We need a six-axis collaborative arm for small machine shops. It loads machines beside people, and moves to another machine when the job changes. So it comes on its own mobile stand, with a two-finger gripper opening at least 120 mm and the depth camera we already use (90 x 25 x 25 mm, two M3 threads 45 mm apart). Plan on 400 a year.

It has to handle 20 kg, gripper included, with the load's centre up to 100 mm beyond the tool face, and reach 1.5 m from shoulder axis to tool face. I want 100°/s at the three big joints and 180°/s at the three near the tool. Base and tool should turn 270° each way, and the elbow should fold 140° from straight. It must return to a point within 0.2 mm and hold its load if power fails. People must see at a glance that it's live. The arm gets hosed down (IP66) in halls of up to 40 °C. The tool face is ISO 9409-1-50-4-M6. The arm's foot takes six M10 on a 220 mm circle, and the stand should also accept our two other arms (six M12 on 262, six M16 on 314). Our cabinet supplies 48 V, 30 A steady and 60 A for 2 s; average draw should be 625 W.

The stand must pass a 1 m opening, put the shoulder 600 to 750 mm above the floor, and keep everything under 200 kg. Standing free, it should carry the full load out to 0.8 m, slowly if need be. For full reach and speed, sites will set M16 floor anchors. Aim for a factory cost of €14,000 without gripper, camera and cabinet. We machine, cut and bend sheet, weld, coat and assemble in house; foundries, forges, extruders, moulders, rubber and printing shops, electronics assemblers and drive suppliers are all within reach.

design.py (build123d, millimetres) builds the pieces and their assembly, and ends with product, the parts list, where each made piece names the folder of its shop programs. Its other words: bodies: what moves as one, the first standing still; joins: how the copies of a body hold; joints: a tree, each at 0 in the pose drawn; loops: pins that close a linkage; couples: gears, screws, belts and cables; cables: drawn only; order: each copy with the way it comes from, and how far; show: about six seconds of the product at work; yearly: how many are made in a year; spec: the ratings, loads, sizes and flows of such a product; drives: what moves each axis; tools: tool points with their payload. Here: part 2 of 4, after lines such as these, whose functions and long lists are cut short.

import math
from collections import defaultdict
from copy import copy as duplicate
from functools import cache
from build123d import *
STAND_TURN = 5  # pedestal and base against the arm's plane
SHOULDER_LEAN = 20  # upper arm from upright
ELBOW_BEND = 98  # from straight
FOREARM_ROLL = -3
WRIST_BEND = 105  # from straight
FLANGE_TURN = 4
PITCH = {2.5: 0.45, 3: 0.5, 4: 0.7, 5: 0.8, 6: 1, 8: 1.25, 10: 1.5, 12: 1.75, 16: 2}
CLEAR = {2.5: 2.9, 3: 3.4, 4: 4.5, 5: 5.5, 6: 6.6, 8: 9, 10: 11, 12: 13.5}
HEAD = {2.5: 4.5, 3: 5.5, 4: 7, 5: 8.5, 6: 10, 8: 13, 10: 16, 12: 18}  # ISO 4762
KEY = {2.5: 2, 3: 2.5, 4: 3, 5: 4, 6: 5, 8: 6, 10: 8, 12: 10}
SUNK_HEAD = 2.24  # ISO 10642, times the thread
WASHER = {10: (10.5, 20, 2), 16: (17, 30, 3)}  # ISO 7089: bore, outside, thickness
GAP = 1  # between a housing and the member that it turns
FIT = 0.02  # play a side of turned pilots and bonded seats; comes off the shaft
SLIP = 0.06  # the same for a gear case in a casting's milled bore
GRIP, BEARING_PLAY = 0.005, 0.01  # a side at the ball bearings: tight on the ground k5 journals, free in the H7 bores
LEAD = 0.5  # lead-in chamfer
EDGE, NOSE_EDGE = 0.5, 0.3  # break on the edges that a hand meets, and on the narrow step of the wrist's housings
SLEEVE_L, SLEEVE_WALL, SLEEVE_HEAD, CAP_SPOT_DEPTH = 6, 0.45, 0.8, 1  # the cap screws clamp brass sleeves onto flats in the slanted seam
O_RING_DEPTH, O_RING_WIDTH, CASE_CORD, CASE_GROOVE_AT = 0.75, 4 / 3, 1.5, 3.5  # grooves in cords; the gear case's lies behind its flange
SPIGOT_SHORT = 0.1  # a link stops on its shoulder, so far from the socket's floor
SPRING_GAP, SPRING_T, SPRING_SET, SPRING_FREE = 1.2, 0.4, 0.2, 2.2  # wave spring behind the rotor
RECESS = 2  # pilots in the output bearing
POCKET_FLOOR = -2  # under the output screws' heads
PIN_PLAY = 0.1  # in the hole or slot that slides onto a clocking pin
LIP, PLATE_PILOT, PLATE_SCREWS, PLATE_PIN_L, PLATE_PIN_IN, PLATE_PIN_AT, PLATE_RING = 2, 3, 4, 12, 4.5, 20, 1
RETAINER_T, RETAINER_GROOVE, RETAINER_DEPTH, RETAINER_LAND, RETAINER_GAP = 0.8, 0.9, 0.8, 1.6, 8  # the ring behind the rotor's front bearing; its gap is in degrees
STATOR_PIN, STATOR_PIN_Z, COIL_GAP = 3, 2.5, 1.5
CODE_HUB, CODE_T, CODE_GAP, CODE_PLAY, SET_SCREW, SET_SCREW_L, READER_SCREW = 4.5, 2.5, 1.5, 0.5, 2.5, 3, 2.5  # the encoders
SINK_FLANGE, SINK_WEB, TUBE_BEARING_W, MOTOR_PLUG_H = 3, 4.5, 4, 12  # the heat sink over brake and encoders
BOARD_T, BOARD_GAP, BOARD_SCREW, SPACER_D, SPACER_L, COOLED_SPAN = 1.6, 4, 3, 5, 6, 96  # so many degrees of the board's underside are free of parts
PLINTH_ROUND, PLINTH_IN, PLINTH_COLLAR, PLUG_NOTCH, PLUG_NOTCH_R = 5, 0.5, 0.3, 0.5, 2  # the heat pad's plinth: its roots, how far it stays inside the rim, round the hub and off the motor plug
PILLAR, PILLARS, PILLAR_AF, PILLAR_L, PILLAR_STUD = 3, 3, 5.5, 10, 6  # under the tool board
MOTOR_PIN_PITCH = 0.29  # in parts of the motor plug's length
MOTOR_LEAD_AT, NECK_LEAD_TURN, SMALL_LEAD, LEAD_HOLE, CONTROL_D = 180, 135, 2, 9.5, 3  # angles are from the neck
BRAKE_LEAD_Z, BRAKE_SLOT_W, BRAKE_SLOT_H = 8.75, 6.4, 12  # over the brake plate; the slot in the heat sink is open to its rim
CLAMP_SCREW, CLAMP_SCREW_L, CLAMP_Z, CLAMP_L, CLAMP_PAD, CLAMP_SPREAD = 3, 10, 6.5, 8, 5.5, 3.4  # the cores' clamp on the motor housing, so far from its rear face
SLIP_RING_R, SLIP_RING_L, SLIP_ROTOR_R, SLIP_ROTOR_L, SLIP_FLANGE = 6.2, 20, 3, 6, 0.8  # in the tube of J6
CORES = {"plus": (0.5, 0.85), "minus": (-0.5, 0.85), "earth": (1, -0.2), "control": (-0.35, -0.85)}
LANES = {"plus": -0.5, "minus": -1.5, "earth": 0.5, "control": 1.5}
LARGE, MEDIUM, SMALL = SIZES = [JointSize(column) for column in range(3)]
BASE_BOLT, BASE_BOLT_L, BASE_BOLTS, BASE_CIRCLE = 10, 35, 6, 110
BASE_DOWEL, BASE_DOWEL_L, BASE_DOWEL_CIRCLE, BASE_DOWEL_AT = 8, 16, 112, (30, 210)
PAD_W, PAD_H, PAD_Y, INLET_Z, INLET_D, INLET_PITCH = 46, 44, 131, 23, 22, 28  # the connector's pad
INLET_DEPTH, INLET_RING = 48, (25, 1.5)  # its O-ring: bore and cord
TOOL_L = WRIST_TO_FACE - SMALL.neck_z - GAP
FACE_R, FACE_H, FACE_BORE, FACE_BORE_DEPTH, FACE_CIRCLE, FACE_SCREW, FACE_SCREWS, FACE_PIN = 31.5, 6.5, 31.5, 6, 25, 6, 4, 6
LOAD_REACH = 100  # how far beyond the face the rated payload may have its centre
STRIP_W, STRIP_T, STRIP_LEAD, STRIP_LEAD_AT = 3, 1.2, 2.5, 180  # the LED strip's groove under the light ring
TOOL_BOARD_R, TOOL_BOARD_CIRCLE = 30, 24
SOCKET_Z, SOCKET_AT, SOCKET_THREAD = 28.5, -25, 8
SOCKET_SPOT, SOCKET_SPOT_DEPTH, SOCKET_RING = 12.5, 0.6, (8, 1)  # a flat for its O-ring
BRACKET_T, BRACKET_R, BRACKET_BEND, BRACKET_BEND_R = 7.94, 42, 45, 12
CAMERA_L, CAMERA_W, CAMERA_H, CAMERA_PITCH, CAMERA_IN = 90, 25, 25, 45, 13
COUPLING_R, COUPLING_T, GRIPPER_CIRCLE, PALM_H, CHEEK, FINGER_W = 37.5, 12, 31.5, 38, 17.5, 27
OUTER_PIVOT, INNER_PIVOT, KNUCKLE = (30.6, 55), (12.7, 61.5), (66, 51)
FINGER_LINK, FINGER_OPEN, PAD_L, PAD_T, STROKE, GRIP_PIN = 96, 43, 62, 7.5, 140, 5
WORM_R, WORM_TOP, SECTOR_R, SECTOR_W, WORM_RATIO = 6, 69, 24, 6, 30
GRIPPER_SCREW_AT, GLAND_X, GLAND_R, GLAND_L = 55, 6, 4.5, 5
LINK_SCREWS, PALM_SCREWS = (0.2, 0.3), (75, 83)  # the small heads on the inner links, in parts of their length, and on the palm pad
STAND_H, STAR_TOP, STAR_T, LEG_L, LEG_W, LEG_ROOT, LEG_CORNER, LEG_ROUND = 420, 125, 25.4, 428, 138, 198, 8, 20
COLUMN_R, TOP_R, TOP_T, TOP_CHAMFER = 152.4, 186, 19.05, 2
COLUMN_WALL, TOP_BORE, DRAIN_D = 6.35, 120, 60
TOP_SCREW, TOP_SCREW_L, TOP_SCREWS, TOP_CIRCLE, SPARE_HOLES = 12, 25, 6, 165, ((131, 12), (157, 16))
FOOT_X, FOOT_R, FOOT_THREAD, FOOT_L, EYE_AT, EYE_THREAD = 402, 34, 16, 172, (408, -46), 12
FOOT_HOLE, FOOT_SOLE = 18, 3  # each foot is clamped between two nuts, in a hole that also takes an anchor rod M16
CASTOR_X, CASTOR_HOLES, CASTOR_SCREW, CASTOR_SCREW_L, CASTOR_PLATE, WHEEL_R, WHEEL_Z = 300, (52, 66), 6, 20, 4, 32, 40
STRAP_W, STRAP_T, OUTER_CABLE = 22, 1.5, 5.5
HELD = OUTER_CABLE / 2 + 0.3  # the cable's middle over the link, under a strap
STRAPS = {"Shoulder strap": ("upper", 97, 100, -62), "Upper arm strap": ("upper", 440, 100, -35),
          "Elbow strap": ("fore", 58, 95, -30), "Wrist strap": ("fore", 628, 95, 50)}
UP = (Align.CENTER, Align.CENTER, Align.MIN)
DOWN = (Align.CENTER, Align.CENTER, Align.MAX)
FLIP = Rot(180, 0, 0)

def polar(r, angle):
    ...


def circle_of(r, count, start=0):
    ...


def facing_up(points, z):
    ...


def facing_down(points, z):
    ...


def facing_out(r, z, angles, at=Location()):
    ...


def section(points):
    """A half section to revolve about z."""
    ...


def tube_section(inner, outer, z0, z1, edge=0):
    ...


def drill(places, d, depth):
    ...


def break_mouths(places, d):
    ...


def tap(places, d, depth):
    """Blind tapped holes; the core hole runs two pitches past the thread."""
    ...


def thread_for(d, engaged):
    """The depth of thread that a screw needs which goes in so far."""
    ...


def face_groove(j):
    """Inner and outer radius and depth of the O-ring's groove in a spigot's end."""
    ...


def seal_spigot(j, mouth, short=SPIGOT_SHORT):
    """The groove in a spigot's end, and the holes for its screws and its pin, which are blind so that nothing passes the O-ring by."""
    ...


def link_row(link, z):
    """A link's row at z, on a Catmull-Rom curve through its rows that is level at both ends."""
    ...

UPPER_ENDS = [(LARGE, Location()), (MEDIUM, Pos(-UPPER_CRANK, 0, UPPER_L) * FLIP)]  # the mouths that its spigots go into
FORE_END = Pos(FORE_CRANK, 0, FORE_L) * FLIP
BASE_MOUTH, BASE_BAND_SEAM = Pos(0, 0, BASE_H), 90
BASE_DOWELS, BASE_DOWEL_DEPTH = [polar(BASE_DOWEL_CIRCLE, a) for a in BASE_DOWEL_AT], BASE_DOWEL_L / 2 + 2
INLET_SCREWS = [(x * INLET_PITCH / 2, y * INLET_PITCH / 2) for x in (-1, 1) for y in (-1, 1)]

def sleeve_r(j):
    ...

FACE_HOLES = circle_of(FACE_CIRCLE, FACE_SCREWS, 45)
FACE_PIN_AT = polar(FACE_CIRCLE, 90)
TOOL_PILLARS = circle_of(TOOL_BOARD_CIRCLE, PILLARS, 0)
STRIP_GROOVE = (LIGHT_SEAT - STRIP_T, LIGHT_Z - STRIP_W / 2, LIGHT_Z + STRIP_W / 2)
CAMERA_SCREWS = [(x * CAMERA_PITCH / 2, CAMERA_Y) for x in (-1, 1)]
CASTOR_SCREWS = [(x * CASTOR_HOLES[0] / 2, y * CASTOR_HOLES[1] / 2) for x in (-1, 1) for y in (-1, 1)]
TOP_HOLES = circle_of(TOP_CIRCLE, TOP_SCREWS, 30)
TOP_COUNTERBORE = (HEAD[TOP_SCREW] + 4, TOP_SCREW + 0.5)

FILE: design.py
@cache
def make_adapter_plate():
    with BuildPart() as plate:
        revolve(section([(DRAIN_D / 2, 0, EDGE), (TOP_R, 0, EDGE), (TOP_R, TOP_T, TOP_CHAMFER), (DRAIN_D / 2, TOP_T, EDGE)]), Axis.Z)
        drill(facing_up(TOP_HOLES, TOP_T), CLEAR[TOP_SCREW], TOP_T)
        drill(facing_up(TOP_HOLES, TOP_T), *TOP_COUNTERBORE)
        break_mouths(facing_up(TOP_HOLES, TOP_T), TOP_COUNTERBORE[0])
        for r, thread in ((BASE_CIRCLE, BASE_BOLT), *SPARE_HOLES):
            drill(facing_up(circle_of(r, BASE_BOLTS), TOP_T), thread, TOP_T)
            break_mouths(facing_up(circle_of(r, BASE_BOLTS), TOP_T), thread)
        drill(facing_up(BASE_DOWELS, TOP_T), BASE_DOWEL, BASE_DOWEL_L / 2)
    return plate.part


# ================================================================ inside a joint: made pieces
def gear_case_profile(j):
    end, body, web = j.motor_z + 4, j.case_r - SLIP, max(j.cup_r + 2.5, j.race_r + 1.5)
    return [(j.gear_r, 0, LEAD), (j.case_r, 0, 0.3), (j.case_r, j.flange_z), (j.flange_r, j.flange_z, 0.3), (j.flange_r, j.seat_z, 0.3), (body, j.seat_z),
            (body, j.ring_z), (j.case_r - 0.8, j.ring_z + 2), (j.case_r - 0.8, end, 0.3), (j.gear_r, end, LEAD), (j.gear_r, j.spline_z), (web, j.spline_z, 0.3),
            (web, j.cup_z, 0.3), (j.gear_r, j.cup_z)]


def stack_pin(j, number):
    """Between the long screws, pins clock the output bearing (0) and the ring gear (1) to the gear case, and the ring gear to the motor housing (2).
    The gear case centres both rings by its bores, and so has clearance holes for their pins."""
    return polar(j.stack_circle, (number + 0.5) * 360 / j.stack_screws)


def flange_pin(j):
    """It clocks the output flange to the output bearing."""
    return polar(j.hub_r - j.dowel, 180 / j.out_screws)


def pin_seat(places, j):
    drill(places, j.dowel, j.dowel_l / 2)


def pin_depth(j):
    return j.dowel_l / 2 + 0.5


def pin_hole(places, j):
    drill(places, j.dowel + PIN_PLAY, pin_depth(j))


def case_groove(j):
    """Bottom radius and both flanks of the O-ring's groove in the pilot."""
    z = j.seat_z + CASE_GROOVE_AT
    return j.case_r - O_RING_DEPTH * CASE_CORD, z, z + O_RING_WIDTH * CASE_CORD


@cache
def make_gear_case(j):
    with BuildPart() as case:
        revolve(section(gear_case_profile(j)), Axis.Z)
        bottom, z0, z1 = case_groove(j)
        revolve(tube_section(bottom, j.case_r, z0, z1), Axis.Z, mode=Mode.SUBTRACT)
        drill(facing_down(circle_of(j.case_circle, j.case_screws), j.flange_z), CLEAR[j.case_screw], j.flange_t)
        drill(facing_down([polar(j.case_circle, j.dowel_at)], j.flange_z), j.dowel + PIN_PLAY, j.flange_t)
        drill(facing_down(circle_of(j.stack_circle, j.stack_screws), j.cup_z), CLEAR[j.stack_screw], j.spline_z - j.cup_z)
        drill([*facing_down([stack_pin(j, 0)], j.cup_z), *facing_up([stack_pin(j, 1)], j.spline_z)], j.stack_pin_hole, pin_depth(j))
    return case.part


def output_flange_profile(j):
    end, web, hub, pocket = -GAP - j.spigot_l, -GAP - j.spigot_l / 4, j.roller_z + RECESS, j.hub_r + 3
    return [(j.spigot_bore, end, 0.3), (j.spigot_r - j.spigot_play, end, LEAD), (j.spigot_r - j.spigot_play, -GAP, 0.3), (j.seal_r, -GAP), (j.seal_r, j.roller_z - 0.6, LEAD),
            (j.hub_r - FIT, j.roller_z - 0.6), (j.hub_r - FIT, hub, 0.3), (j.tube_end_r + FIT, hub, 0.2), (j.tube_end_r + FIT, POCKET_FLOOR, 0.2),
            (pocket, POCKET_FLOOR), (pocket, web, 0.3), (j.spigot_bore, web)]


OUTPUT_MOUTH = Pos(0, 0, -GAP)  # of the socket that an output flange goes into; its spigot stops on the socket's floor


@cache
def make_output_flange(j):
    with BuildPart() as flange:
        revolve(section(output_flange_profile(j)), Axis.Z)
        drill(facing_down(circle_of(j.out_circle, j.out_screws), POCKET_FLOOR), CLEAR[j.out_screw], j.roller_z + RECESS - POCKET_FLOOR)
        pin_seat(facing_up([flange_pin(j)], j.roller_z + RECESS), j)
        seal_spigot(j, OUTPUT_MOUTH, 0)
    return flange.part


def motor_housing_profile(j):
    lip, room = j.bearing_r - 2, j.stator_r - 2.5
    return [(lip, j.motor_z, 0.3), (j.gear_r - FIT, j.motor_z, LEAD), (j.gear_r - FIT, j.motor_z + 6), (j.gear_r, j.motor_z + 7), (j.gear_r, j.plate_z, 0.3), (j.stator_r, j.plate_z, LEAD),
            (j.stator_r, j.stator_z), (room, j.stator_z), (room, j.room_z), (j.bearing_r + BEARING_PLAY, j.room_z, LEAD), (j.bearing_r + BEARING_PLAY, j.front_bearing_z), (lip, j.front_bearing_z)]


def retainer_groove(j):
    """Bottom radius and both flanks."""
    return j.bearing_r + RETAINER_DEPTH, j.retainer_z, j.retainer_z + RETAINER_GROOVE


def clamp_seat(j):
    return facing_out(j.gear_r, j.clamp_z, [0])[0]


def stack_thread(j):
    return thread_for(j.stack_screw, j.roller_z + j.stack_screw + 0.5 + j.stack_screw_l - j.motor_z)


def plate_thread(j):
    return thread_for(j.plate_screw, j.plate_screw_l - (j.brake_z + SINK_FLANGE - j.plate_z))


def plate_screw_points(j):
    return circle_of(j.plate_circle, PLATE_SCREWS, 45)


def plate_pin(j):
    """It clocks the brake plate and the heat sink."""
    return polar(j.plate_circle, PLATE_PIN_AT)


def stator_pin(j):
    return facing_out(j.gear_r, j.stator_z + STATOR_PIN_Z, [0])[0]


@cache
def make_motor_housing(j):
    with BuildPart() as housing:
        revolve(section(motor_housing_profile(j)), Axis.Z)
        revolve(tube_section(j.bearing_r, *retainer_groove(j)), Axis.Z, mode=Mode.SUBTRACT)
        tap(facing_down(circle_of(j.stack_circle, j.stack_screws), j.motor_z), j.stack_screw, stack_thread(j))
        pin_seat(facing_down([stack_pin(j, 2)], j.motor_z), j)
        tap(facing_up(plate_screw_points(j), j.plate_z), j.plate_screw, plate_thread(j))
        drill(facing_up([plate_pin(j)], j.plate_z), j.plate_screw, PLATE_PIN_IN)
        drill([stator_pin(j)], STATOR_PIN, j.gear_r - j.stator_r + 1)
        drill([clamp_seat(j)], CLAMP_SCREW, j.gear_r - j.stator_r + 1)
    return housing.part


def brake_plate_profile(j):
    """Its hub lies inside the windings. The ring on its back centres the brake inside and the heat sink outside."""
    lip, z0, pilot, bore, hub = j.bearing_r - 2.5, j.rear_bearing_z, j.stator_r - FIT, j.bearing_r + BEARING_PLAY, j.bearing_r + 2.5
    under, ring = j.plate_z - PLATE_PILOT, j.brake_z + 1.5
    return [(bore, z0, LEAD), (hub, z0, 0.3), (hub, under), (pilot, under, LEAD), (pilot, j.plate_z), (j.plate_r, j.plate_z, 0.3), (j.plate_r, j.brake_z, 0.3),
            (j.sink_bore - FIT, j.brake_z), (j.sink_bore - FIT, ring, 0.3), (j.brake_r + FIT, ring, 0.3), (j.brake_r + FIT, j.brake_z), (lip, j.brake_z, 0.3),
            (lip, j.spring_z + SPRING_GAP), (bore, j.spring_z + SPRING_GAP)]


def brake_screw_points(j):
    return circle_of(j.brake_circle, 3)


def brake_thread(j):
    return thread_for(j.brake_screw, 1.5 * j.brake_screw)


def lead_slot(j, r, z0, z1):
    """Open to the rim, so that the motor's lead swings in with its plug on."""
    with BuildSketch(Plane.XY.offset(z0)) as slot:
        SlotCenterPoint(polar(r + j.plate_r / 2, MOTOR_LEAD_AT), polar(r, MOTOR_LEAD_AT), j.lead_slot)
    extrude(slot.sketch, z1 - z0, dir=(0, 0, 1), mode=Mode.SUBTRACT)


@cache
def make_brake_plate(j):
    with BuildPart() as plate:
        revolve(section(brake_plate_profile(j)), Axis.Z)
        drill(facing_up(plate_screw_points(j), j.brake_z), CLEAR[j.plate_screw], j.plate_t)
        drill(facing_up([plate_pin(j)], j.brake_z), j.plate_screw + PIN_PLAY, j.plate_t)
        tap(facing_up(brake_screw_points(j), j.brake_z), j.brake_screw, brake_thread(j))
        lead_slot(j, j.lead_circle, j.rear_bearing_z, j.brake_z + 2)
    return plate.part


def heat_sink_profile(j):
    """A cup over brake and encoders. It takes the bridge's heat to the motor housing, centres the reader and carries the cable tube's bearing."""
    z0, flange, hub, seat, top = j.brake_z, j.brake_z + SINK_FLANGE, j.sink_hub, j.tube_seat_r + BEARING_PLAY, j.tube_end + LIP
    plinth = [(j.plinth_r, j.sink_z), (j.plinth_r, j.plinth_z, 0.3)] if j.plinth_h else []
    return [(j.sink_bore, z0, 0.3), (j.plate_r, z0, 0.3), (j.plate_r, flange, 0.3), (j.sink_r, flange), (j.sink_r, j.sink_z, 0.3), *plinth, (hub, j.plinth_z), (hub, top, 0.3),
            (guide_seat(j), top, 0.3), (guide_seat(j), j.tube_end), (seat, j.tube_end), (seat, j.tube_bearing_z, 0.3), (seat + 1, j.tube_bearing_z), (seat + 1, j.web_z), (j.sink_bore, j.web_z)]


def guide_seat(j):
    return j.tube_seat_r - 1.5


def board_screw_points(j):
    return [polar(j.board_circle, a) for a in j.board_screws]


def reader_screw_points(j):
    return circle_of(j.reader_circle, 3, 15)


def small_leads(j):
    """Angle and height at which the brake's lead and the encoders' leave the heat sink."""
    return [(j.brake_lead_at, j.brake_z + BRAKE_LEAD_Z), (j.reader_lead_at, j.reader_z - 3.5)]


def reader_lead_hole(j):
    angle, z = small_leads(j)[1]
    return facing_out(j.sink_r, z, [angle])[0]


BOARD_SCREW_L, SPACER_IN = 14, SPACER_L - BOARD_GAP
BOARD_THREAD = thread_for(BOARD_SCREW, BOARD_SCREW_L - BOARD_T - SPACER_L)

@cache
def make_heat_sink(j):
    long, wide = j.motor_plug
    with BuildPart() as sink:
        revolve(section(heat_sink_profile(j)), Axis.Z)
        if j.plinth_h:  # a plinth stays under the bridge, so that the heat pad is thin; beside it there is room for the board's parts
            with BuildSketch(Plane.XY.offset(j.sink_z)) as relief:
                Circle(j.plate_r)
                Circle(j.collar_r, mode=Mode.SUBTRACT)
                Polygon((0, 0), *[polar(2 * j.plate_r, MOTOR_LEAD_AT + side * j.heat_pad_span / 2) for side in (-1, 1)], align=None, mode=Mode.SUBTRACT)
                fillet(relief.vertices().group_by(SortBy.DISTANCE)[0], PLINTH_ROUND)
                with Locations(polar(j.motor_port + wide, MOTOR_LEAD_AT)):
                    RectangleRounded(3 * wide + 2 * PLUG_NOTCH, long + 2 * PLUG_NOTCH, PLUG_NOTCH_R)
            extrude(amount=j.plinth_h, mode=Mode.SUBTRACT)
        drill(facing_up(plate_screw_points(j), j.brake_z + SINK_FLANGE), CLEAR[j.plate_screw], SINK_FLANGE)
        drill(facing_up([plate_pin(j)], j.brake_z + SINK_FLANGE), j.plate_screw + PIN_PLAY, SINK_FLANGE)
        drill(facing_up(board_screw_points(j), j.sink_z), SPACER_D + PIN_PLAY, SPACER_IN)
        tap(facing_up(board_screw_points(j), j.sink_z - SPACER_IN), BOARD_SCREW, BOARD_THREAD)
        drill(facing_up(reader_screw_points(j), j.sink_z), READER_SCREW, SINK_WEB)
        drill([reader_lead_hole(j)], LEAD_HOLE, j.sink_r - j.sink_bore + 1)
        with Locations(Rot(0, 0, j.brake_lead_at) * Pos((j.brake_r + j.plate_r) / 2, 0, j.brake_z)):  # the cup comes down astride the brake's lead
            Box(j.plate_r - j.brake_r + 2, BRAKE_SLOT_W, BRAKE_SLOT_H, align=UP, mode=Mode.SUBTRACT)
        lead_slot(j, j.motor_port, j.brake_z, j.plinth_z)
        with BuildSketch(Plane.XY.offset(j.sink_z)):  # the motor plug's pocket
            with Locations(polar(j.motor_port + wide, MOTOR_LEAD_AT)):
                RectangleRounded(3 * wide, long, wide / 2)
        extrude(amount=-MOTOR_PLUG_H, mode=Mode.SUBTRACT)
    return sink.part


def rotor_shaft_profile(j, stock=0):
    """stock: what is left on the journals for grinding."""
    end, collar, rear, journal = j.shaft_end, j.seat_r + 2, j.brake_z + 1, j.journal_r + GRIP + stock
    return [(j.shaft_bore, j.shaft_z, 0.2), (j.stub_r, j.shaft_z, 0.3), (j.stub_r, j.journal_z), (journal, j.journal_z, 0.3), (journal, j.retainer_z), (j.seat_r - FIT, j.retainer_z),
            (j.seat_r - FIT, j.stator_z - 3), (collar, j.stator_z - 3), (collar, j.stator_z), (j.seat_r - FIT, j.stator_z), (j.seat_r - FIT, j.rear_bearing_z, 0.3),
            (journal, j.rear_bearing_z), (journal, rear, 0.3), (j.stub_r, rear), (j.stub_r, end, 0.3), (j.shaft_bore, end, 0.2)]


def shaft_flats(j):
    """From where to where the flats run that drive the wave generator, and the brake's hub and the code ring."""
    return [(j.shaft_z, j.journal_z), (j.brake_z + 1, j.shaft_end)]


@cache
def make_rotor_shaft(j):
    with BuildPart() as shaft:
        revolve(section(rotor_shaft_profile(j)), Axis.Z)
        for z0, z1 in shaft_flats(j):
            with Locations((j.stub_r - j.flat + 5, 0, z0)):
                Box(10, 2 * j.stub_r, z1 - z0, align=UP, mode=Mode.SUBTRACT)
    return shaft.part


def cable_tube_profile(j, stock=0):
    """stock: what is left for grinding. The seal, the code ring and the bearing all slide off its rear end."""
    shoulder, r = j.roller_z + RECESS, j.tube_r - GRIP + stock
    return [(j.tube_bore, POCKET_FLOOR, 0.2), (j.tube_end_r, POCKET_FLOOR, 0.2), (j.tube_end_r, shoulder), (r, shoulder), (r, j.tube_end, 0.3 + stock), (j.tube_bore, j.tube_end, 0.2)]


@cache
def make_cable_tube(j):
    with BuildPart() as tube:
        revolve(section(cable_tube_profile(j)), Axis.Z)
    return tube.part


@cache
def make_drive_board(j):
    with BuildPart() as board:
        revolve(tube_section(j.board_bore, j.board_r, 0, BOARD_T), Axis.Z)
        split(bisect_by=Plane.YZ.offset(j.board_flat), keep=Keep.BOTTOM)  # the way for the plugs that come from the neck
        drill(facing_up(board_screw_points(j), BOARD_T), 3.2, BOARD_T)
    return board.part


def heat_pad_sketch(j, span):
    """A sector under the bridge, with a notch for the motor plug."""
    long, wide = j.motor_plug
    with BuildSketch() as pad:
        with BuildLine():
            inner, outer = [CenterArc((0, 0), r, MOTOR_LEAD_AT - span / 2, span) for r in (j.board_bore + 4, j.plinth_r)]
            Line(inner @ 0, outer @ 0)
            Line(inner @ 1, outer @ 1)
        make_face()
        with Locations(polar(j.motor_port + wide, MOTOR_LEAD_AT)):
            Rectangle(3 * wide + 2 * PLUG_NOTCH, long + 2 * PLUG_NOTCH, mode=Mode.SUBTRACT)
    return pad.sketch


@cache
def make_heat_pad(j):
    outline = heat_pad_sketch(j, j.heat_pad_span)
    with BuildPart() as pad:
        extrude(outline, j.heat_pad_t, dir=(0, 0, 1))
    return pad.part


@cache
def make_tool_board():
    with BuildPart() as board:
        Cylinder(TOOL_BOARD_R, BOARD_T, align=UP)
        drill(facing_up([(x, -y) for x, y in TOOL_PILLARS], BOARD_T), 3.2, BOARD_T)
    return board.part


# ================================================================ inside a joint: bought pieces
def flatted_bore(j, z0, z1):
    with BuildSketch(Plane.XY.offset(z0)) as bore:
        Circle(j.stub_r + FIT)
        split(bisect_by=Plane.YZ.offset(j.stub_r - j.flat + FIT), keep=Keep.BOTTOM)
    extrude(bore.sketch, z1 - z0, mode=Mode.SUBTRACT)


LIP_SET, SEAL_GRIP = 0.3, 0.15  # how far a free lip stands inside its shaft, and the rim outside its bore


@cache
def make_seal(j):
    w, r = j.seal_w, j.seal_r
    with BuildPart() as seal:
        revolve(section([(r + 1, 0), (j.gear_r + SEAL_GRIP, 0, 0.3), (j.gear_r + SEAL_GRIP, w, 0.5), (j.gear_r - 1.6, w), (j.gear_r - 1.6, 1.5), (r + 2.2, 1.5), (r + 2.2, w - 1), (r + 1, w - 1), (r - LIP_SET, 0.65 * w), (r - LIP_SET, 0.35 * w)]), Axis.Z)
    return seal.part


@cache
def make_bore_seal(j):
    """It keeps the gear's grease out of the rotor's bore."""
    z0, z1, r, back, rim = j.shaft_z - j.bore_seal_w, j.shaft_z, j.tube_r, j.tube_seat_r - 0.9, j.tube_seat_r + SEAL_GRIP
    with BuildPart() as seal:
        revolve(section([(back, z0), (rim, z0), (rim, z1, 0.3), (r + 0.6, z1), (r - LIP_SET, z0 + 1), (r - LIP_SET, z0 + 0.5), (r + 0.7, z0 + 0.5), (r + 1.5, z1 - 1), (back, z1 - 1)]), Axis.Z)
    return seal.part


@cache
def make_o_ring(bore, cord):
    with BuildPart() as ring:
        Torus((bore + cord) / 2, cord / 2)
    return ring.part


@cache
def make_wave_spring(j):
    """The front bearing locates the rotor both ways, between a lip and a retaining ring; the rear one floats, and this spring preloads it with 35 to 70 N."""
    rise = SPRING_GAP + SPRING_SET - SPRING_T
    height = lambda a: j.spring_z - SPRING_SET / 2 + rise * (1 + math.cos(math.radians(j.waves * a))) / 2
    edges = [Edge.make_spline([(*polar(r, a), height(a)) for a in range(0, 360, 5)], periodic=True) for r in (j.bearing_r - 2.4, j.bearing_r - 0.3)]
    with BuildPart() as spring:
        add(Solid.extrude(Face.make_surface_from_curves(*edges), (0, 0, SPRING_T)))
    return spring.part


@cache
def make_retaining_ring(j):
    """It has no lugs, and so clears the shaft's shoulder."""
    r, z, _ = retainer_groove(j)
    with BuildPart() as ring:
        revolve(tube_section(r - j.retainer_w, r, z, z + RETAINER_T), Axis.Z, 360 - RETAINER_GAP)
    return ring.part


@cache
def make_sleeve(j):
    bore, neck = CLEAR[j.cap_screw] / 2, SLEEVE_L - SLEEVE_HEAD
    with BuildPart() as sleeve:
        revolve(section([(bore, 0), (sleeve_r(j), 0, 0.15), (sleeve_r(j), neck), (HEAD[j.cap_screw] / 2, neck), (HEAD[j.cap_screw] / 2, SLEEVE_L), (bore, SLEEVE_L)]), Axis.Z)
    return sleeve.part


def raceway(j, play):
    mid, half, r = j.roller_z + j.roller_w / 2, j.roller_d / math.sqrt(2), j.race_r + play
    return [(r, j.roller_z), (r, mid - half), (r + half, mid), (r, mid + half), (r, j.cup_z)]


@cache
def make_roller_outer_ring(j):
    with BuildPart() as ring:
        revolve(section([(j.gear_r - 0.01, j.cup_z, LEAD), (j.gear_r - 0.01, j.roller_z, 0.2), *raceway(j, 0.08)]), Axis.Z)
        holes = facing_down(circle_of(j.stack_circle, j.stack_screws), j.roller_z)
        drill(holes, CLEAR[j.stack_screw], j.roller_w)
        drill(holes, HEAD[j.stack_screw] + 0.4, j.stack_screw + 0.5)
        pin_seat(facing_up([stack_pin(j, 0)], j.cup_z), j)
    return ring.part


@cache
def make_roller_inner_ring(j):
    front, rear = j.roller_z + RECESS, j.cup_z - RECESS
    with BuildPart() as ring:
        revolve(section([*raceway(j, 0), (j.boss_r + FIT, j.cup_z), (j.boss_r + FIT, rear), (j.gear_bore, rear), (j.gear_bore, front), (j.hub_r, front), (j.hub_r, j.roller_z)]), Axis.Z)
        drill(facing_down(circle_of(j.out_circle, j.out_screws), front), CLEAR[j.out_screw], rear - front)
        pin_hole(facing_down([flange_pin(j)], front), j)
    return ring.part


CUP_WALL, CUP_TEETH = 0.7, 0.8


@cache
def make_flexspline(j):
    boss, floor, inside = j.cup_z - RECESS, j.cup_z + 1, j.cup_r - CUP_WALL
    with BuildPart() as cup:
        revolve(section([(j.gear_bore, boss), (j.boss_r, boss, 0.3), (j.boss_r, floor), (j.cup_r, floor, 1.2), (j.cup_r, j.spline_z), (j.cup_r + CUP_TEETH, j.spline_z + 1),
                         (j.cup_r + CUP_TEETH, j.cup_end), (inside, j.cup_end), (inside, floor + CUP_WALL, 0.8), (j.boss_r, floor + CUP_WALL), (j.boss_r, boss + j.boss_t), (j.gear_bore, boss + j.boss_t)]), Axis.Z)
        drill(facing_down(circle_of(j.out_circle, j.out_screws), boss), j.out_screw, j.boss_t)
    return cup.part


@cache
def make_circular_spline(j):
    with BuildPart() as ring:
        revolve(tube_section(j.cup_r + CUP_TEETH + 0.1, j.gear_r - 0.01, j.spline_z, j.motor_z, 0.4), Axis.Z)
        drill(facing_down(circle_of(j.stack_circle, j.stack_screws), j.spline_z), CLEAR[j.stack_screw], j.teeth_w)
        pin_seat(facing_down([stack_pin(j, 1)], j.spline_z), j)
        pin_hole(facing_up([stack_pin(j, 2)], j.motor_z), j)
    return ring.part


@cache
def make_wave_generator(j):
    """The plug with its thin ball bearing, and a hub that holds the bore seal and traps the front bearing's inner ring."""
    z0, z1, r, ball = j.shaft_z, j.cup_end, j.cup_r - CUP_WALL - 0.1, j.teeth_w / 3
    with BuildPart() as plug:
        revolve(section([(0, z0), (r, z0, 0.4), (r, z1, 0.4), (j.seat_r, z1), (j.seat_r, j.front_bearing_z), (0, j.front_bearing_z)]), Axis.Z)
        revolve(section([(j.tube_seat_r, z0), (j.tube_seat_r, z0 - j.bore_seal_w, 0.3), (j.tube_seat_r + 3, z0 - j.bore_seal_w), (j.tube_seat_r + 3, z0)]), Axis.Z)
        for z in (z0, z1 - ball / 2):
            revolve(tube_section(r - 1.5 - ball, r - 1.5, z, z + ball / 2), Axis.Z, mode=Mode.SUBTRACT)
        flatted_bore(j, z0, j.front_bearing_z)
    return plug.part


@cache
def make_stator(j):
    z0, z1, coil_in, coil_out = j.stator_z, j.stator_z + j.stator_l, j.stator_bore + 1.5, j.stator_r - 3.5
    with BuildPart() as stator:
        revolve(tube_section(j.stator_bore, j.stator_r - FIT, z0, z1), Axis.Z)
        with BuildSketch(Plane.XY.offset(z0 - j.winding)):  # the coils of 18 slots
            with PolarLocations((coil_in + coil_out) / 2 - 0.3, 18):
                RectangleRounded(coil_out - coil_in - 0.6, 0.32 * coil_in, 0.08 * coil_in)
        extrude(amount=j.stator_l + 2 * j.winding)
        with Locations((j.gear_r, 0, z0)):  # the notch for its pin
            Box(2 * j.stator_pin_l + 0.8, STATOR_PIN + PIN_PLAY, STATOR_PIN_Z + STATOR_PIN, align=UP, mode=Mode.SUBTRACT)
    return stator.part


@cache
def make_magnet_rotor(j):
    with BuildPart() as rotor:
        revolve(tube_section(j.seat_r, j.stator_bore - 0.6, j.stator_z, j.stator_z + j.stator_l), Axis.Z)
        with Locations((0, 0, j.stator_z)), PolarLocations(j.stator_bore, 16):  # gaps between 16 magnets
            Box(5, 1.2, j.stator_l, align=UP, mode=Mode.SUBTRACT)
    return rotor.part


@cache
def make_bearing_ring(bore, outside, w, outer):
    r, seat = bore + 0.32 * (outside - bore) + 0.08 * outer, outside if outer else bore
    corner = (0.3,) * outer
    with BuildPart() as ring:
        revolve(section([(seat, w, *corner), (seat, 0, *corner), (r, 0), (r, w / 4), (r + w / 4, w / 2), (r, 3 * w / 4), (r, w)]), Axis.Z)
    return ring.part


def make_rotor_bearing(j, outer):
    return make_bearing_ring(j.journal_r, j.bearing_r, j.bearing_w, outer)


def make_tube_bearing(j, outer):
    return make_bearing_ring(j.tube_r, j.tube_seat_r, TUBE_BEARING_W, outer)


BRAKE_PLATE_T, BRAKE_DISC_T, BRAKE_AIR = 2, 2.5, 0.2


def brake_screw_z(j):
    return j.brake_z + j.brake_screw_l - 1.5 * j.brake_screw


@cache
def make_brake(j):
    """Counter plate, armature and coil in one body."""
    z0, z1, bore, room = j.brake_z, j.brake_z + j.brake_l, j.stub_r + 3.5, j.brake_circle - 2
    with BuildPart() as brake:
        revolve(tube_section(bore, j.brake_r, z0, z1, 0.3), Axis.Z)
        revolve(tube_section(bore - 1, room, z0 + BRAKE_PLATE_T, z0 + BRAKE_PLATE_T + BRAKE_DISC_T + 2 * BRAKE_AIR), Axis.Z, mode=Mode.SUBTRACT)
        drill(facing_up(brake_screw_points(j), z1), CLEAR[j.brake_screw], j.brake_l)
        drill(facing_up(brake_screw_points(j), z1), HEAD[j.brake_screw] + 0.3, z1 - brake_screw_z(j))
    return brake.part


def brake_square(j, z, play):
    with BuildSketch(Plane.XY.offset(z)) as square:
        Circle(j.stub_r + 3 + play)
        Rectangle(2 * (j.stub_r + 1.5 + play), 2 * (j.stub_r + 1.5 + play), mode=Mode.INTERSECT)
    return square.sketch


@cache
def make_brake_hub(j):
    z0 = j.brake_z + 1
    outline = brake_square(j, z0, 0)
    with BuildPart() as hub:
        extrude(outline, j.motor_ring_z - z0)
        flatted_bore(j, z0, j.motor_ring_z)
    return hub.part


@cache
def make_brake_disc(j):
    """It slides on the hub's four flats, so that both of its faces brake."""
    z = j.brake_z + BRAKE_PLATE_T + BRAKE_AIR
    hole = brake_square(j, z, FIT)
    with BuildPart() as disc:
        revolve(tube_section(0, j.brake_circle - 2.5, z, z + BRAKE_DISC_T), Axis.Z)
        extrude(hole, BRAKE_DISC_T, mode=Mode.SUBTRACT)
    return disc.part


def ring_screws(j):
    """The set screws of the motor's and the output's code ring: where each tip bears."""
    flat, tube = j.stub_r - j.flat, j.tube_r - GRIP
    return [(flat, j.motor_ring_z + CODE_HUB / 2, j.code_r - flat), (tube, j.code_z + CODE_HUB / 2, SET_SCREW_L)]


@cache
def make_motor_ring(j):
    z, rim, (r, screw_z, length) = j.motor_ring_z, j.inner_code_r + CODE_PLAY, ring_screws(j)[0]
    with BuildPart() as ring:
        revolve(section([(0, z), (j.code_r, z), (j.code_r, j.code_z), (rim, j.code_z), (rim, j.shaft_end), (0, j.shaft_end)]), Axis.Z)
        flatted_bore(j, z, j.shaft_end)
        drill(facing_out(r + length, screw_z, [0]), SET_SCREW, length + 1)
    return ring.part


@cache
def make_output_ring(j):
    z, bore, hub, (r, screw_z, length) = j.code_z, j.tube_r + GRIP, j.tube_r + SET_SCREW_L, ring_screws(j)[1]
    with BuildPart() as ring:
        revolve(section([(bore, z - CODE_T, 0.2), (j.inner_code_r, z - CODE_T), (j.inner_code_r, z), (hub, z), (hub, z + CODE_HUB), (bore, z + CODE_HUB)]), Axis.Z)
        drill(facing_out(hub, screw_z, [0]), SET_SCREW, length + 1)
    return ring.part


@cache
def make_reader(j):
    """Two heads face each other across each code ring, so that run-out cancels. Its rim is centred in the heat sink."""
    with BuildPart() as reader:
        revolve(tube_section(j.tube_r + SET_SCREW_L + 0.5, j.sink_bore - FIT, j.reader_z, j.web_z), Axis.Z)
        with Locations((0, 0, j.reader_z)):
            for r, start in ((j.inner_code_r - 1.2, 0), (j.code_r - 1.5, 90)):
                with PolarLocations(r, 2, start):
                    Box(2.2, 5, CODE_GAP - CODE_PLAY, align=DOWN)
        drill(facing_up(reader_screw_points(j), j.web_z), CLEAR[READER_SCREW], BOARD_T)
    return reader.part


@cache
def make_motor_plug(j):
    """The board's three pins go into it as the board is set on its spacers."""
    long, wide = j.motor_plug
    with BuildPart() as plug:
        with BuildSketch():
            SlotOverall(long - 2 * FIT, wide - 2 * FIT, rotation=90)
        extrude(amount=-MOTOR_PLUG_H)
        drill(facing_up([(0, MOTOR_PIN_PITCH * long * k) for k in (-1, 0, 1)], 0), j.motor_pin, MOTOR_PLUG_H - 4)
    return plug.part


@cache
def make_spacer():
    with BuildPart() as spacer:
        revolve(section([(1.6, 0), (SPACER_D / 2, 0, 0.3), (SPACER_D / 2, SPACER_L), (1.6, SPACER_L)]), Axis.Z)
    return spacer.part


GRIP_T, BUSH_L, BUSH_WALL = 3, 8, 1


def core_holes(j, core_d, z, depth):
    for core, (x, y) in CORES.items():
        drill([Pos(x * j.lay, y * j.lay, z)], CONTROL_D if core == "control" else core_d, depth)


@cache
def make_cable_guide(j, core_d):
    """It stands still in the heat sink and reaches into the turning tube: its floor grips the cores, and its flare keeps them off the tube's rim. Its slits are left out"""
    sleeve, seat, top = j.tube_bore - 0.5, guide_seat(j) + 0.05, j.tube_end + LIP
    with BuildPart() as guide:
        revolve(section([(0, j.code_z), (sleeve, j.code_z, 0.3), (sleeve, j.tube_end + 0.5), (seat, j.tube_end + 0.5, 0.3), (seat, top), (seat + 0.9, top), (seat + 0.9, top + 1.2),
                         (seat - 0.3, top + 1.2), (sleeve - 0.8, j.tube_end + 0.8), (sleeve - 0.8, j.code_z + GRIP_T), (0, j.code_z + GRIP_T)]), Axis.Z)
        core_holes(j, core_d, j.code_z + GRIP_T, GRIP_T)
    return guide.part


@cache
def make_cable_bush(j):
    """An open liner on the tube's output end: the cores slide and turn in it freely. Its slit is left out"""
    z, r, bore = POCKET_FLOOR, j.tube_bore + 0.05, j.tube_bore - BUSH_WALL
    with BuildPart() as bush:
        revolve(section([(bore, z - 1.5, -1), (j.tube_end_r, z - 1.5), (j.tube_end_r, z), (r, z), (r, z + BUSH_L, 0.3), (bore, z + BUSH_L, 0.5)]), Axis.Z)
    return bush.part


def lane(j, core, spread=0):
    """Where a core lies across its way to the neck."""
    return LANES[core] * (j.core_d + 0.6) + math.copysign(spread, LANES[core])


@cache
def make_cable_clamp(j):
    """It grips two cores on each side of its screw. Its slits are left out"""
    rise = j.lane_x - j.gear_r
    with BuildPart() as clamp:
        Box(CLAMP_L, 2 * lane(j, "control", CLAMP_SPREAD) + j.core_d + 3, rise + j.core_d / 2 + 1.5, align=UP)
        with Locations((0, 0, CLAMP_PAD)):
            Box(CLAMP_L, HEAD[CLAMP_SCREW] + 0.3, rise, align=UP, mode=Mode.SUBTRACT)
        drill([Pos(0, 0, CLAMP_PAD)], CLEAR[CLAMP_SCREW], CLAMP_PAD)
        for core in CORES:
            drill([Pos(CLAMP_L / 2, lane(j, core, CLAMP_SPREAD), rise) * Rot(0, 90, 0)], CONTROL_D if core == "control" else j.core_d, CLAMP_L)
    return clamp.part


SLIP_RING_TOP = SMALL.tube_end + LIP
SLIP_RING_Z = SLIP_RING_TOP - SLIP_RING_L


@cache
def make_slip_ring_stator():
    """Its flange sits in the heat sink, and its capsule hangs in the turning tube."""
    seat, under, top = guide_seat(SMALL) - FIT, SMALL.tube_end + 0.5, SLIP_RING_TOP
    with BuildPart() as stator:
        revolve(section([(SLIP_ROTOR_R + 0.05, SLIP_RING_Z), (SLIP_RING_R, SLIP_RING_Z, 0.5), (SLIP_RING_R, under), (seat, under, 0.3), (seat, top), (seat + 0.9, top), (seat + 0.9, top + SLIP_FLANGE),
                         (SLIP_RING_R, top + SLIP_FLANGE), (SLIP_RING_R, top), (0, top), (0, SMALL.tube_end), (SLIP_ROTOR_R + 0.05, SMALL.tube_end)]), Axis.Z)
    return stator.part


@cache
def make_slip_ring_rotor():
    with BuildPart() as rotor:
        revolve(section([(0, SLIP_RING_Z - SLIP_ROTOR_L), (SLIP_ROTOR_R, SLIP_RING_Z - SLIP_ROTOR_L, 0.5), (SLIP_ROTOR_R, SMALL.tube_end - 0.1), (0, SMALL.tube_end - 0.1)]), Axis.Z)
    return rotor.part


@cache
def make_slip_ring_grommet():
    """It couples the slip ring's rotor to the tube."""
    with BuildPart() as grommet:
        revolve(tube_section(SLIP_ROTOR_R - 0.1, SMALL.tube_bore + 0.1, SLIP_RING_Z - SLIP_ROTOR_L, SLIP_RING_Z - 1, 0.5), Axis.Z)
    return grommet.part


TAB_T, TAB_X, TAB_H = 0.5, 3.6, 7


@cache
def make_earth_tab():
    """Two upright tabs on one screw."""
    with BuildPart() as tab:
        Box(2 * TAB_X, HEAD[PILLAR], TAB_T, align=UP)
        with GridLocations(2 * TAB_X - TAB_T, 0, 2, 1):
            Box(TAB_T, 4.8, TAB_H + 1, align=UP)
        drill([Pos(0, 0, TAB_T)], 3.2, TAB_T)
    return tab.part


@cache
def make_pillar():
    with BuildPart() as pillar:
        with BuildSketch():
            RegularPolygon(PILLAR_AF / 2, 6, major_radius=False)
        extrude(amount=PILLAR_L)
        Cylinder(PILLAR / 2, PILLAR_STUD, align=DOWN)
        drill([Pos(0, 0, PILLAR_L)], PILLAR, 7)
    return pillar.part


# ================================================================ gripper, camera and fittings: bought, their outlines
GRIPPER_SCREWS = [polar(GRIPPER_CIRCLE, s * GRIPPER_SCREW_AT + half) for s in (-1, 1) for half in (0, 180)]
REACH = Vector(*polar(FINGER_LINK, 90 - FINGER_OPEN))
FINGER_SHUT = math.floor(FINGER_OPEN + math.degrees(math.asin((STROKE / 2 - REACH.X) / FINGER_LINK)))


@cache
def make_coupling():
    with BuildPart() as coupling:
        revolve(tube_section(0, COUPLING_R, 0, COUPLING_T), Axis.Z)
        Cylinder(FACE_BORE / 2 - FIT, BRACKET_T + 4, align=DOWN)
        drill(facing_up(FACE_HOLES, COUPLING_T), CLEAR[FACE_SCREW], COUPLING_T)
        drill(facing_up(FACE_HOLES, COUPLING_T), HEAD[FACE_SCREW] + 0.6, FACE_SCREW + 0.5)
        drill(facing_down([FACE_PIN_AT], 0), FACE_PIN + 0.05, 7)
        drill(facing_up(GRIPPER_SCREWS, COUPLING_T), 5, COUPLING_T)
        with Locations(Pos(GLAND_X, 3 - COUPLING_R, COUPLING_T / 2) * Rot(90, 0, 0)):  # the gland of its lead
            Cylinder(GLAND_R, GLAND_L + 3, align=UP)
    return coupling.part


def pins(points, half):
    with Locations(*[Pos(x, 0, z) * Rot(90, 0, 0) for x, z in points]):
        Cylinder(GRIP_PIN / 2, 2 * half)


def pin_holes(points):
    with Locations(*[Pos(x, 0, z) * Rot(90, 0, 0) for x, z in points]):
        Cylinder(GRIP_PIN / 2 + 0.04, 60, mode=Mode.SUBTRACT)


def flush_heads(points, half, d):
    """Socket heads that lie flush in both sides of a part."""
    seats = [Pos(x, way * half, z) * Rot(-90 * way, 0, 0) for x, z in points for way in (-1, 1)]
    with BuildSketch(*[Plane(seat) for seat in seats]) as heads:
        Circle(d / 2 + 0.4)
        Circle(d / 2, mode=Mode.SUBTRACT)
        RegularPolygon(d / 4, 6, major_radius=False)
    extrude(heads.sketch, -0.8, mode=Mode.SUBTRACT)


@cache
def make_palm():
    """Motor and worm are inside; the fingers hang between its two cheeks."""
    with BuildPart() as palm:
        with BuildSketch(Plane.XZ):
            Polygon((-36, PALM_H), (36, PALM_H), (36, 59), (21, 70), (-21, 70), (-36, 59), align=None)
        extrude(amount=CHEEK, both=True)
        with Locations((0, 0, PALM_H)):
            Box(80, FINGER_W + 0.4, 40, align=UP, mode=Mode.SUBTRACT)
        revolve(section([(0, 0), (COUPLING_R, 0, 0.5), (COUPLING_R, PALM_H, 2), (0, PALM_H)]), Axis.Z)
        with Locations((0, 0, PALM_H - 5)):  # room for the worm wheels
            Box(60, SECTOR_W + 1, 5, align=UP, mode=Mode.SUBTRACT)
        with Locations((0, 0, WORM_TOP + 0.2)):  # bridge and palm pad
            Box(11, 2 * CHEEK, 19, align=UP)
        pins([(s * x, z) for s in (-1, 1) for x, z in (OUTER_PIVOT, INNER_PIVOT)], CHEEK)
        with Locations((0, 0, INNER_PIVOT[1])):
            Box(2 * INNER_PIVOT[0] + 8, SECTOR_W + 1, 8, mode=Mode.SUBTRACT)
        flush_heads([(s * x, z) for s in (-1, 1) for x, z in (OUTER_PIVOT, INNER_PIVOT)], CHEEK, GRIP_PIN)
        flush_heads([(0, z) for z in PALM_SCREWS], CHEEK, 3.5)
        drill([Pos(0, 0, PALM_H)], 6.1, 20)
        drill(facing_up(GRIPPER_SCREWS, PALM_H), CLEAR[5], PALM_H)
        drill(facing_up(GRIPPER_SCREWS, PALM_H), HEAD[5] + 0.6, 6)
    return palm.part


@cache
def make_gripper_worm():
    with BuildPart() as worm:
        revolve(section([(0, PALM_H - 19.8), (3, PALM_H - 19.8), (3, PALM_H + 2), (WORM_R, PALM_H + 2), (WORM_R, WORM_TOP), (0, WORM_TOP)]), Axis.Z)
    return worm.part


def bar(a, b, width):
    SlotCenterPoint(tuple((Vector(a) + Vector(b)) / 2)[:2], tuple(Vector(b))[:2], width)


OUTER_TIP, INNER_TIP = [tuple(Vector(p) + REACH)[:2] for p in (OUTER_PIVOT, INNER_PIVOT)]


@cache
def make_outer_link():
    with BuildPart() as link:
        with BuildSketch(Plane.XZ):
            bar(OUTER_PIVOT, KNUCKLE, 13)
            bar(KNUCKLE, OUTER_TIP, 12)
        extrude(amount=FINGER_W / 2, both=True)
        with Locations((OUTER_TIP[0], 0, OUTER_TIP[1])):
            Box(40, FINGER_W - 10, 28, mode=Mode.SUBTRACT)
        with BuildSketch(Plane.XZ):  # its worm wheel sector
            with BuildLine():
                rim = CenterArc(OUTER_PIVOT, SECTOR_R, 133, 49)
                Polyline(rim @ 1, OUTER_PIVOT, rim @ 0)
            make_face()
        extrude(amount=SECTOR_W / 2, both=True)
        pin_holes([OUTER_PIVOT, OUTER_TIP])
        flush_heads([KNUCKLE], FINGER_W / 2, 7)
    return link.part


@cache
def make_inner_link():
    with BuildPart() as link:
        with BuildSketch(Plane.XZ):
            bar(INNER_PIVOT, INNER_TIP, 9)
        extrude(amount=FINGER_W / 2, both=True)
        with Locations((INNER_TIP[0], 0, INNER_TIP[1])):
            Box(30, FINGER_W - 10, 30, mode=Mode.SUBTRACT)
        with Locations((INNER_PIVOT[0], 0, INNER_PIVOT[1])):
            Box(44, SECTOR_W + 1, 36, mode=Mode.SUBTRACT)
        pin_holes([INNER_PIVOT, INNER_TIP])
        flush_heads([tuple(Vector(INNER_PIVOT) + REACH * share)[:2] for share in LINK_SCREWS], FINGER_W / 2, 3.5)
    return link.part


@cache
def make_fingertip():
    x, z = INNER_TIP
    with BuildPart() as tip:
        with BuildSketch(Plane.XZ):
            bar(INNER_TIP, OUTER_TIP, 11)
            Polygon((x - 4, z), (x + 12, z - 2), (x + 4, z + 24), (x - 4, z + 24), align=None)
        extrude(amount=FINGER_W / 2 - 5.2, both=True)
        with Locations((STROKE / 2 + PAD_T / 2, 0, z + 8)):
            Box(PAD_T, FINGER_W, PAD_L, align=UP)
        fillet(tip.edges().filter_by(Axis.X).group_by(Axis.Z)[-1], 3)
        pins([INNER_TIP, OUTER_TIP], FINGER_W / 2)
    return tip.part


@cache
def make_camera():
    with BuildPart() as camera:
        with BuildSketch():
            SlotOverall(CAMERA_L, CAMERA_W)
        extrude(amount=CAMERA_H)
        fillet(camera.edges().group_by(Axis.Z)[-1], 2)
        drill(facing_up([(-29, 0), (-8, 0), (21, 0), (33, 0)], CAMERA_H), 8, 0.8)
        drill(facing_down([(x, 0) for x, _ in CAMERA_SCREWS], 0), 3, 6)
    return camera.part


@cache
def make_led_strip():
    r, z0, z1 = STRIP_GROOVE
    with BuildPart() as strip:
        revolve(tube_section(r + FIT, r + STRIP_T - 0.2, z0 + 0.1, z1 - 0.1), Axis.Z)
    return strip.part


SPLITTER_L = 56


@cache
def make_splitter():
    """Joins the gripper's lead to the tool lead; its third end is a free service plug."""
    with BuildPart() as splitter:
        revolve(section([(0, 0), (5.5, 0, 1), (5.5, 10), (5, 12), (5, 34), (4, 35), (4, 38), (5, 38, 0.5), (5, 47, 0.5), (4.5, 47), (4.5, SPLITTER_L, 1), (0, SPLITTER_L)]), Axis.Z)
    return splitter.part

def ring_groove(bore, cord):
    """For an O-ring under a connector's flange."""
    revolve(tube_section(bore / 2, bore / 2 + O_RING_WIDTH * cord, 0, O_RING_DEPTH * cord), Axis.Z, mode=Mode.SUBTRACT)


@cache
def make_tool_socket():
    with BuildPart() as jack:
        Cylinder(SOCKET_THREAD / 2, 9, align=DOWN)
        Cylinder(6, 2.5, align=UP)
        Cylinder(4, 8, align=UP)
        ring_groove(*SOCKET_RING)
    return jack.part


TOOL_PLUG = (15, 26)  # height of its elbow, and length of its body


@cache
def make_tool_plug():
    with BuildPart() as plug:
        revolve(section([(4, 2.5), (6.5, 2.5), (6.5, 9), (8, 10), (8, 22, 2), (0, 22), (0, 8), (4, 8)]), Axis.Z)
        with Locations(Pos(0, 0, TOOL_PLUG[0]) * Rot(90, 0, 0)):
            Cylinder(6, TOOL_PLUG[1], align=UP)
    return plug.part


@cache
def make_inlet():
    with BuildPart() as inlet:
        with BuildSketch():
            RectangleRounded(INLET_PITCH + 8, INLET_PITCH + 8, 4)
        extrude(amount=3)
        Cylinder(13.5, 16, align=UP)
        Cylinder(INLET_D / 2 - 0.3, 12, align=DOWN)
        drill(facing_up(INLET_SCREWS, 3), CLEAR[3], 3)
        ring_groove(*INLET_RING)
    return inlet.part


ARM_PLUG = (34, 105)  # height of its elbow, and length of its body


@cache
def make_arm_plug():
    with BuildPart() as plug:
        revolve(section([(13.5, 7), (16, 7), (16, 51, 4), (0, 51), (0, 16), (13.5, 16)]), Axis.Z)
        along = Pos(0, 0, ARM_PLUG[0]) * Rot(0, 90, 0)
        revolve(along * section([(0, 0), (15, 0), (15, 72), (17, 72), (17, ARM_PLUG[1], 2), (0, ARM_PLUG[1])]), Axis(along))
    return plug.part


@cache
def make_foot():
    with BuildPart() as foot:
        revolve(section([(0, FOOT_SOLE), (FOOT_R, FOOT_SOLE), (FOOT_R, 6), (13, 18), (12, 30), (FOOT_THREAD / 2, 30), (FOOT_THREAD / 2, FOOT_L, 1), (0, FOOT_L)]), Axis.Z)
    return foot.part


@cache
def make_foot_sole():
    with BuildPart() as sole:
        Cylinder(FOOT_R - 1, FOOT_SOLE, align=UP)
    return sole.part


@cache
def make_eye_bolt():  # DIN 580 M12
    with BuildPart() as bolt:
        Cone(15, 11, 10, align=UP)
        Cylinder(EYE_THREAD / 2, 20.5, align=DOWN)
        with Locations(Pos(0, 0, 28) * Rot(90, 0, 0)):
            Torus(21, 6)
    return bolt.part


CASTOR_DROP, CASTOR_TRAIL = STAR_TOP - STAR_T - WHEEL_Z, 20


@cache
def make_castor_fork():
    with BuildPart() as fork:
        with BuildSketch(Plane.XZ):
            Polygon((-22, -10), (22, -10), (CASTOR_TRAIL + 10, -CASTOR_DROP - 8), (CASTOR_TRAIL - 8, -CASTOR_DROP - 8), align=None)
        extrude(amount=17, both=True)
        with Locations((0, 0, -14)):
            Box(100, 28, 80, align=DOWN, mode=Mode.SUBTRACT)
        Cylinder(24, 11, align=DOWN)
        with BuildSketch():
            RectangleRounded(CASTOR_HOLES[0] + 16, CASTOR_HOLES[1] + 16, 6)
        extrude(amount=-CASTOR_PLATE)
        with Locations(Pos(CASTOR_TRAIL, 0, -CASTOR_DROP) * Rot(90, 0, 0)):
            Cylinder(4, 40)
        drill(facing_up(CASTOR_SCREWS, 0), CLEAR[CASTOR_SCREW], CASTOR_PLATE)
    return fork.part


@cache
def make_castor_wheel():
    with BuildPart() as wheel:
        revolve(section([(4.05, -13.5), (WHEEL_R, -13.5, 3), (WHEEL_R, 13.5, 3), (4.05, 13.5)]), Axis.Z)
    return wheel.part


def on_link(link, z, angle, lift):
    """A point that stands off a link's skin by lift."""
    x, wide, high = link_row(link, z)
    return Vector(x + polar(wide + lift, angle)[0], polar(high + lift, angle)[1], z)


@cache
def make_strap(name):
    """Webbing round a link and over the outer cable, with its buckle."""
    link, z, cable_at, buckle_at = STRAPS[name]

    def loop(z, grow):
        x, r, _ = link_row(link, z)
        big, small, apart = r + grow, HELD + grow, r + HELD
        side = math.degrees(math.acos((big - small) / apart))
        a, b = [Vector(*polar(big, s * side)) for s in (1, -1)]
        c, d = [Vector(apart, 0) + Vector(*polar(small, s * side)) for s in (1, -1)]
        edges = [Edge.make_three_point_arc(a, (-big, 0), b), Edge.make_line(b, d), Edge.make_three_point_arc(d, (apart + small, 0), c), Edge.make_line(c, a)]
        return Pos(x, 0, z) * Rot(0, 0, cable_at) * Face(Wire(edges))

    with BuildPart() as strap:
        loft([loop(z + s * STRAP_W / 2, STRAP_T) for s in (-1, 1)], ruled=True)
        a, b = [on_link(link, z + s * STRAP_W / 2, buckle_at, STRAP_T - 0.3) for s in (-1, 1)]
        with BuildSketch(Plane((a + b) / 2, x_dir=b - a, z_dir=(b - a).cross(Vector(*polar(1, buckle_at - 90))))):
            RectangleRounded(STRAP_W + 6, 11, 2.5)
            Rectangle(STRAP_W - 1, 5, mode=Mode.SUBTRACT)
        extrude(amount=2.8)
        loft([loop(z + s * STRAP_W / 2, 0) for s in (-1, 1)], ruled=True, mode=Mode.SUBTRACT)
    return strap.part


# ================================================================ fasteners
def hex_socket(z, af, depth):
    with BuildSketch(Plane.XY.offset(z)) as key:
        RegularPolygon(af / 2, 6, major_radius=False)
    extrude(key.sketch, -depth, mode=Mode.SUBTRACT)


@cache
def make_screw(standard, d, length):
    tip = [(0, -length), (d / 2, -length, 0.1 * d)]
    with BuildPart() as screw:
        if standard == "ISO4762":
            revolve(section([*tip, (d / 2, 0), (HEAD[d] / 2, 0), (HEAD[d] / 2, d, 0.08 * d), (0, d)]), Axis.Z)
            hex_socket(d, KEY[d], 0.55 * d)
        elif standard == "ISO10642":
            revolve(section([*tip, (d / 2, d / 2 - SUNK_HEAD * d / 2), (SUNK_HEAD * d / 2, 0), (0, 0)]), Axis.Z)
            hex_socket(0, {4: 2.5, 5: 3, 6: 4}[d], 0.44 * d)
        elif standard == "ISO4026":
            revolve(section([(0, -length), (d / 2, -length, 0.12 * d), (d / 2, 0), (0, 0)]), Axis.Z)
            hex_socket(0, d / 2, 0.4 * length)
        else:  # ISO 7380
            revolve(section([*tip, (d / 2, 0), (0.94 * d, 0), (0.94 * d, 0.08 * d), (0.86 * d, 0.22 * d), (0.4 * d, 0.55 * d), (0, 0.55 * d)]), Axis.Z)
            hex_socket(0.55 * d, 0.6 * d, 0.33 * d)
    return screw.part


@cache
def make_dowel(d, length):
    with BuildPart() as dowel:
        revolve(section([(0, 0), (d / 2, 0, d / 10), (d / 2, length, d / 10), (0, length)]), Axis.Z)
    return dowel.part


@cache
def make_washer(d):
    bore, outside, thick = WASHER[d]
    with BuildPart() as washer:
        revolve(tube_section(bore / 2, outside / 2, 0, thick), Axis.Z)
    return washer.part


NUT_AF, NUT_H = 24, 14.8  # ISO 4032 M16


@cache
def make_nut():
    with BuildPart() as nut:
        with BuildSketch():
            RegularPolygon(NUT_AF / 2, 6, major_radius=False)
        extrude(amount=NUT_H)
        revolve(section([(FOOT_THREAD / 2, 0), (14, 0, 2), (14, NUT_H, 2), (FOOT_THREAD / 2, NUT_H)]), Axis.Z, mode=Mode.INTERSECT)
    return nut.part


# ================================================================ frames of the axes
def next_housing(output, j):
    """The housing whose neck sits on that output flange."""
    return output * Pos(0, 0, -GAP) * j.mouth.inverse()


STAND = Rot(0, 0, STAND_TURN)
BASE = STAND * Pos(0, 0, STAND_H)
OUT_1 = BASE * BASE_MOUTH * Pos(0, 0, GAP)
JOINT_1 = OUT_1 * Rot(0, 0, -90 - STAND_TURN)
OUT_2 = JOINT_1 * LARGE.mouth * Pos(0, 0, GAP)
JOINT_2 = OUT_2 * Rot(0, 0, -SHOULDER_LEAN)
UPPER = JOINT_2 * LARGE.mouth
JOINT_3 = UPPER * UPPER_ENDS[1][1] * MEDIUM.mouth.inverse()
OUT_3 = JOINT_3 * Rot(0, 0, ELBOW_BEND)
JOINT_4 = next_housing(OUT_3, MEDIUM)
OUT_4 = JOINT_4 * Rot(0, 0, FOREARM_ROLL)
FORE = OUT_4 * Pos(0, 0, -GAP) * FLIP
JOINT_5 = FORE * FORE_END * SMALL.mouth.inverse()
OUT_5 = JOINT_5 * Rot(0, 0, WRIST_BEND)
JOINT_6 = next_housing(OUT_5, SMALL)
OUT_6 = JOINT_6 * Rot(0, 0, FLANGE_TURN)
TOOL = OUT_6 * Pos(0, 0, -GAP) * FLIP
TOOL_FACE = TOOL * Pos(0, 0, TOOL_L)
LOAD_CENTRE = (TOOL_FACE * Pos(0, 0, LOAD_REACH)).position
COUPLING = TOOL_FACE * Pos(0, 0, BRACKET_T)
GRIPPER = COUPLING * Pos(0, 0, COUPLING_T)


# ================================================================ places, bodies, joins and order
places, bodies, pieces, joins = defaultdict(list), defaultdict(list, pedestal=[]), {}, []
joints, couples, drives, loops = [], [], [], []
WHITE, BLACK, STEEL, ALLOY = "white paint", "black plastic", "steel", "aluminium"


def made(name, material, finish, **words):
    pieces[name] = {"folder": name.lower().replace(" ", "_"), "material": material, "finish": finish, **words}


def bought(name, unit, grams, finish=STEEL, material="steel", **words):
    pieces[name] = {"bought": unit, "grams": grams, "finish": finish, "material": material, **words}


def thread(d, a, b, male=False):
    return {"male": male, "d": d, "pitch": PITCH[d], "from": list(a), "to": list(b)}


def tapped(d, points, z0, z1):
    return [thread(d, (x, y, z0), (x, y, z1)) for x, y in points]


def xyz(v):
    return [round(c, 6) for c in v]


def spot(frame, *point):
    return (frame * Pos(*point)).position


def place(piece, at, body):
    places[piece].append(at)
    copy = f"{piece}-{len(places[piece])}"
    bodies[body].append(copy)
    return copy


def put(copies, frame=None, travel=0):
    """A step of the assembly: the copies come in down the z axis of frame, or up it if travel is negative."""
    step = {"put": [copies] if isinstance(copies, str) else list(copies)}
    if frame is not None:
        step |= {"from": xyz(frame.z_axis.direction * math.copysign(1, travel)), "travel": abs(travel)}
    return step


def group(name, steps, frame, travel):
    return [{"group": name, "steps": steps}, put("@" + name, frame, travel)]


def screws(d, length, seats, body, standard="ISO4762", deep=0):
    """Screws on these seats, and the steps that put them in: one for all that are parallel. Each has a locking patch; those in the joints are of class 12.9.
    deep: how far the seats lie in their holes."""
    piece = f"{dict(ISO4762='Screw', ISO10642='Sunk screw', ISO7380='Button screw', ISO4026='Set screw')[standard]} M{d}x{length}"
    pieces[piece] = {"bought": f"{standard} M{d}x{length}", "finish": "zinc steel"}
    copies = [place(piece, at, body) for at in seats]
    if all(at.z_axis.direction.dot(seats[0].z_axis.direction) > 0.999 for at in seats):
        return [put(copies, seats[0], length + deep + 2)]
    return [put(copy, at, length + deep + 2) for copy, at in zip(copies, seats)]


def dowel(d, length, at, body, seat):
    piece = f"Dowel {d}x{length}"
    pieces[piece] = {"bought": f"ISO2338 {d}x{length}"}
    copy = place(piece, at, body)
    joins.append([copy, seat, "press"])
    return copy


def o_ring(bore, cord, at, body):
    piece = f"O-ring {bore}x{cord}"
    pieces[piece] = {"bought": f"ORING {bore}x{cord}", "finish": "black rubber", "material": "rubber NBR"}
    return place(piece, at, body)


def face_seal(j, mouth, body, short=SPIGOT_SHORT):
    """The step that lays the O-ring in a spigot's end."""
    return put(o_ring(j.face_ring, j.face_cord, mouth * Pos(0, 0, (short + face_groove(j)[2]) / 2 - j.spigot_l), body), mouth, -5)
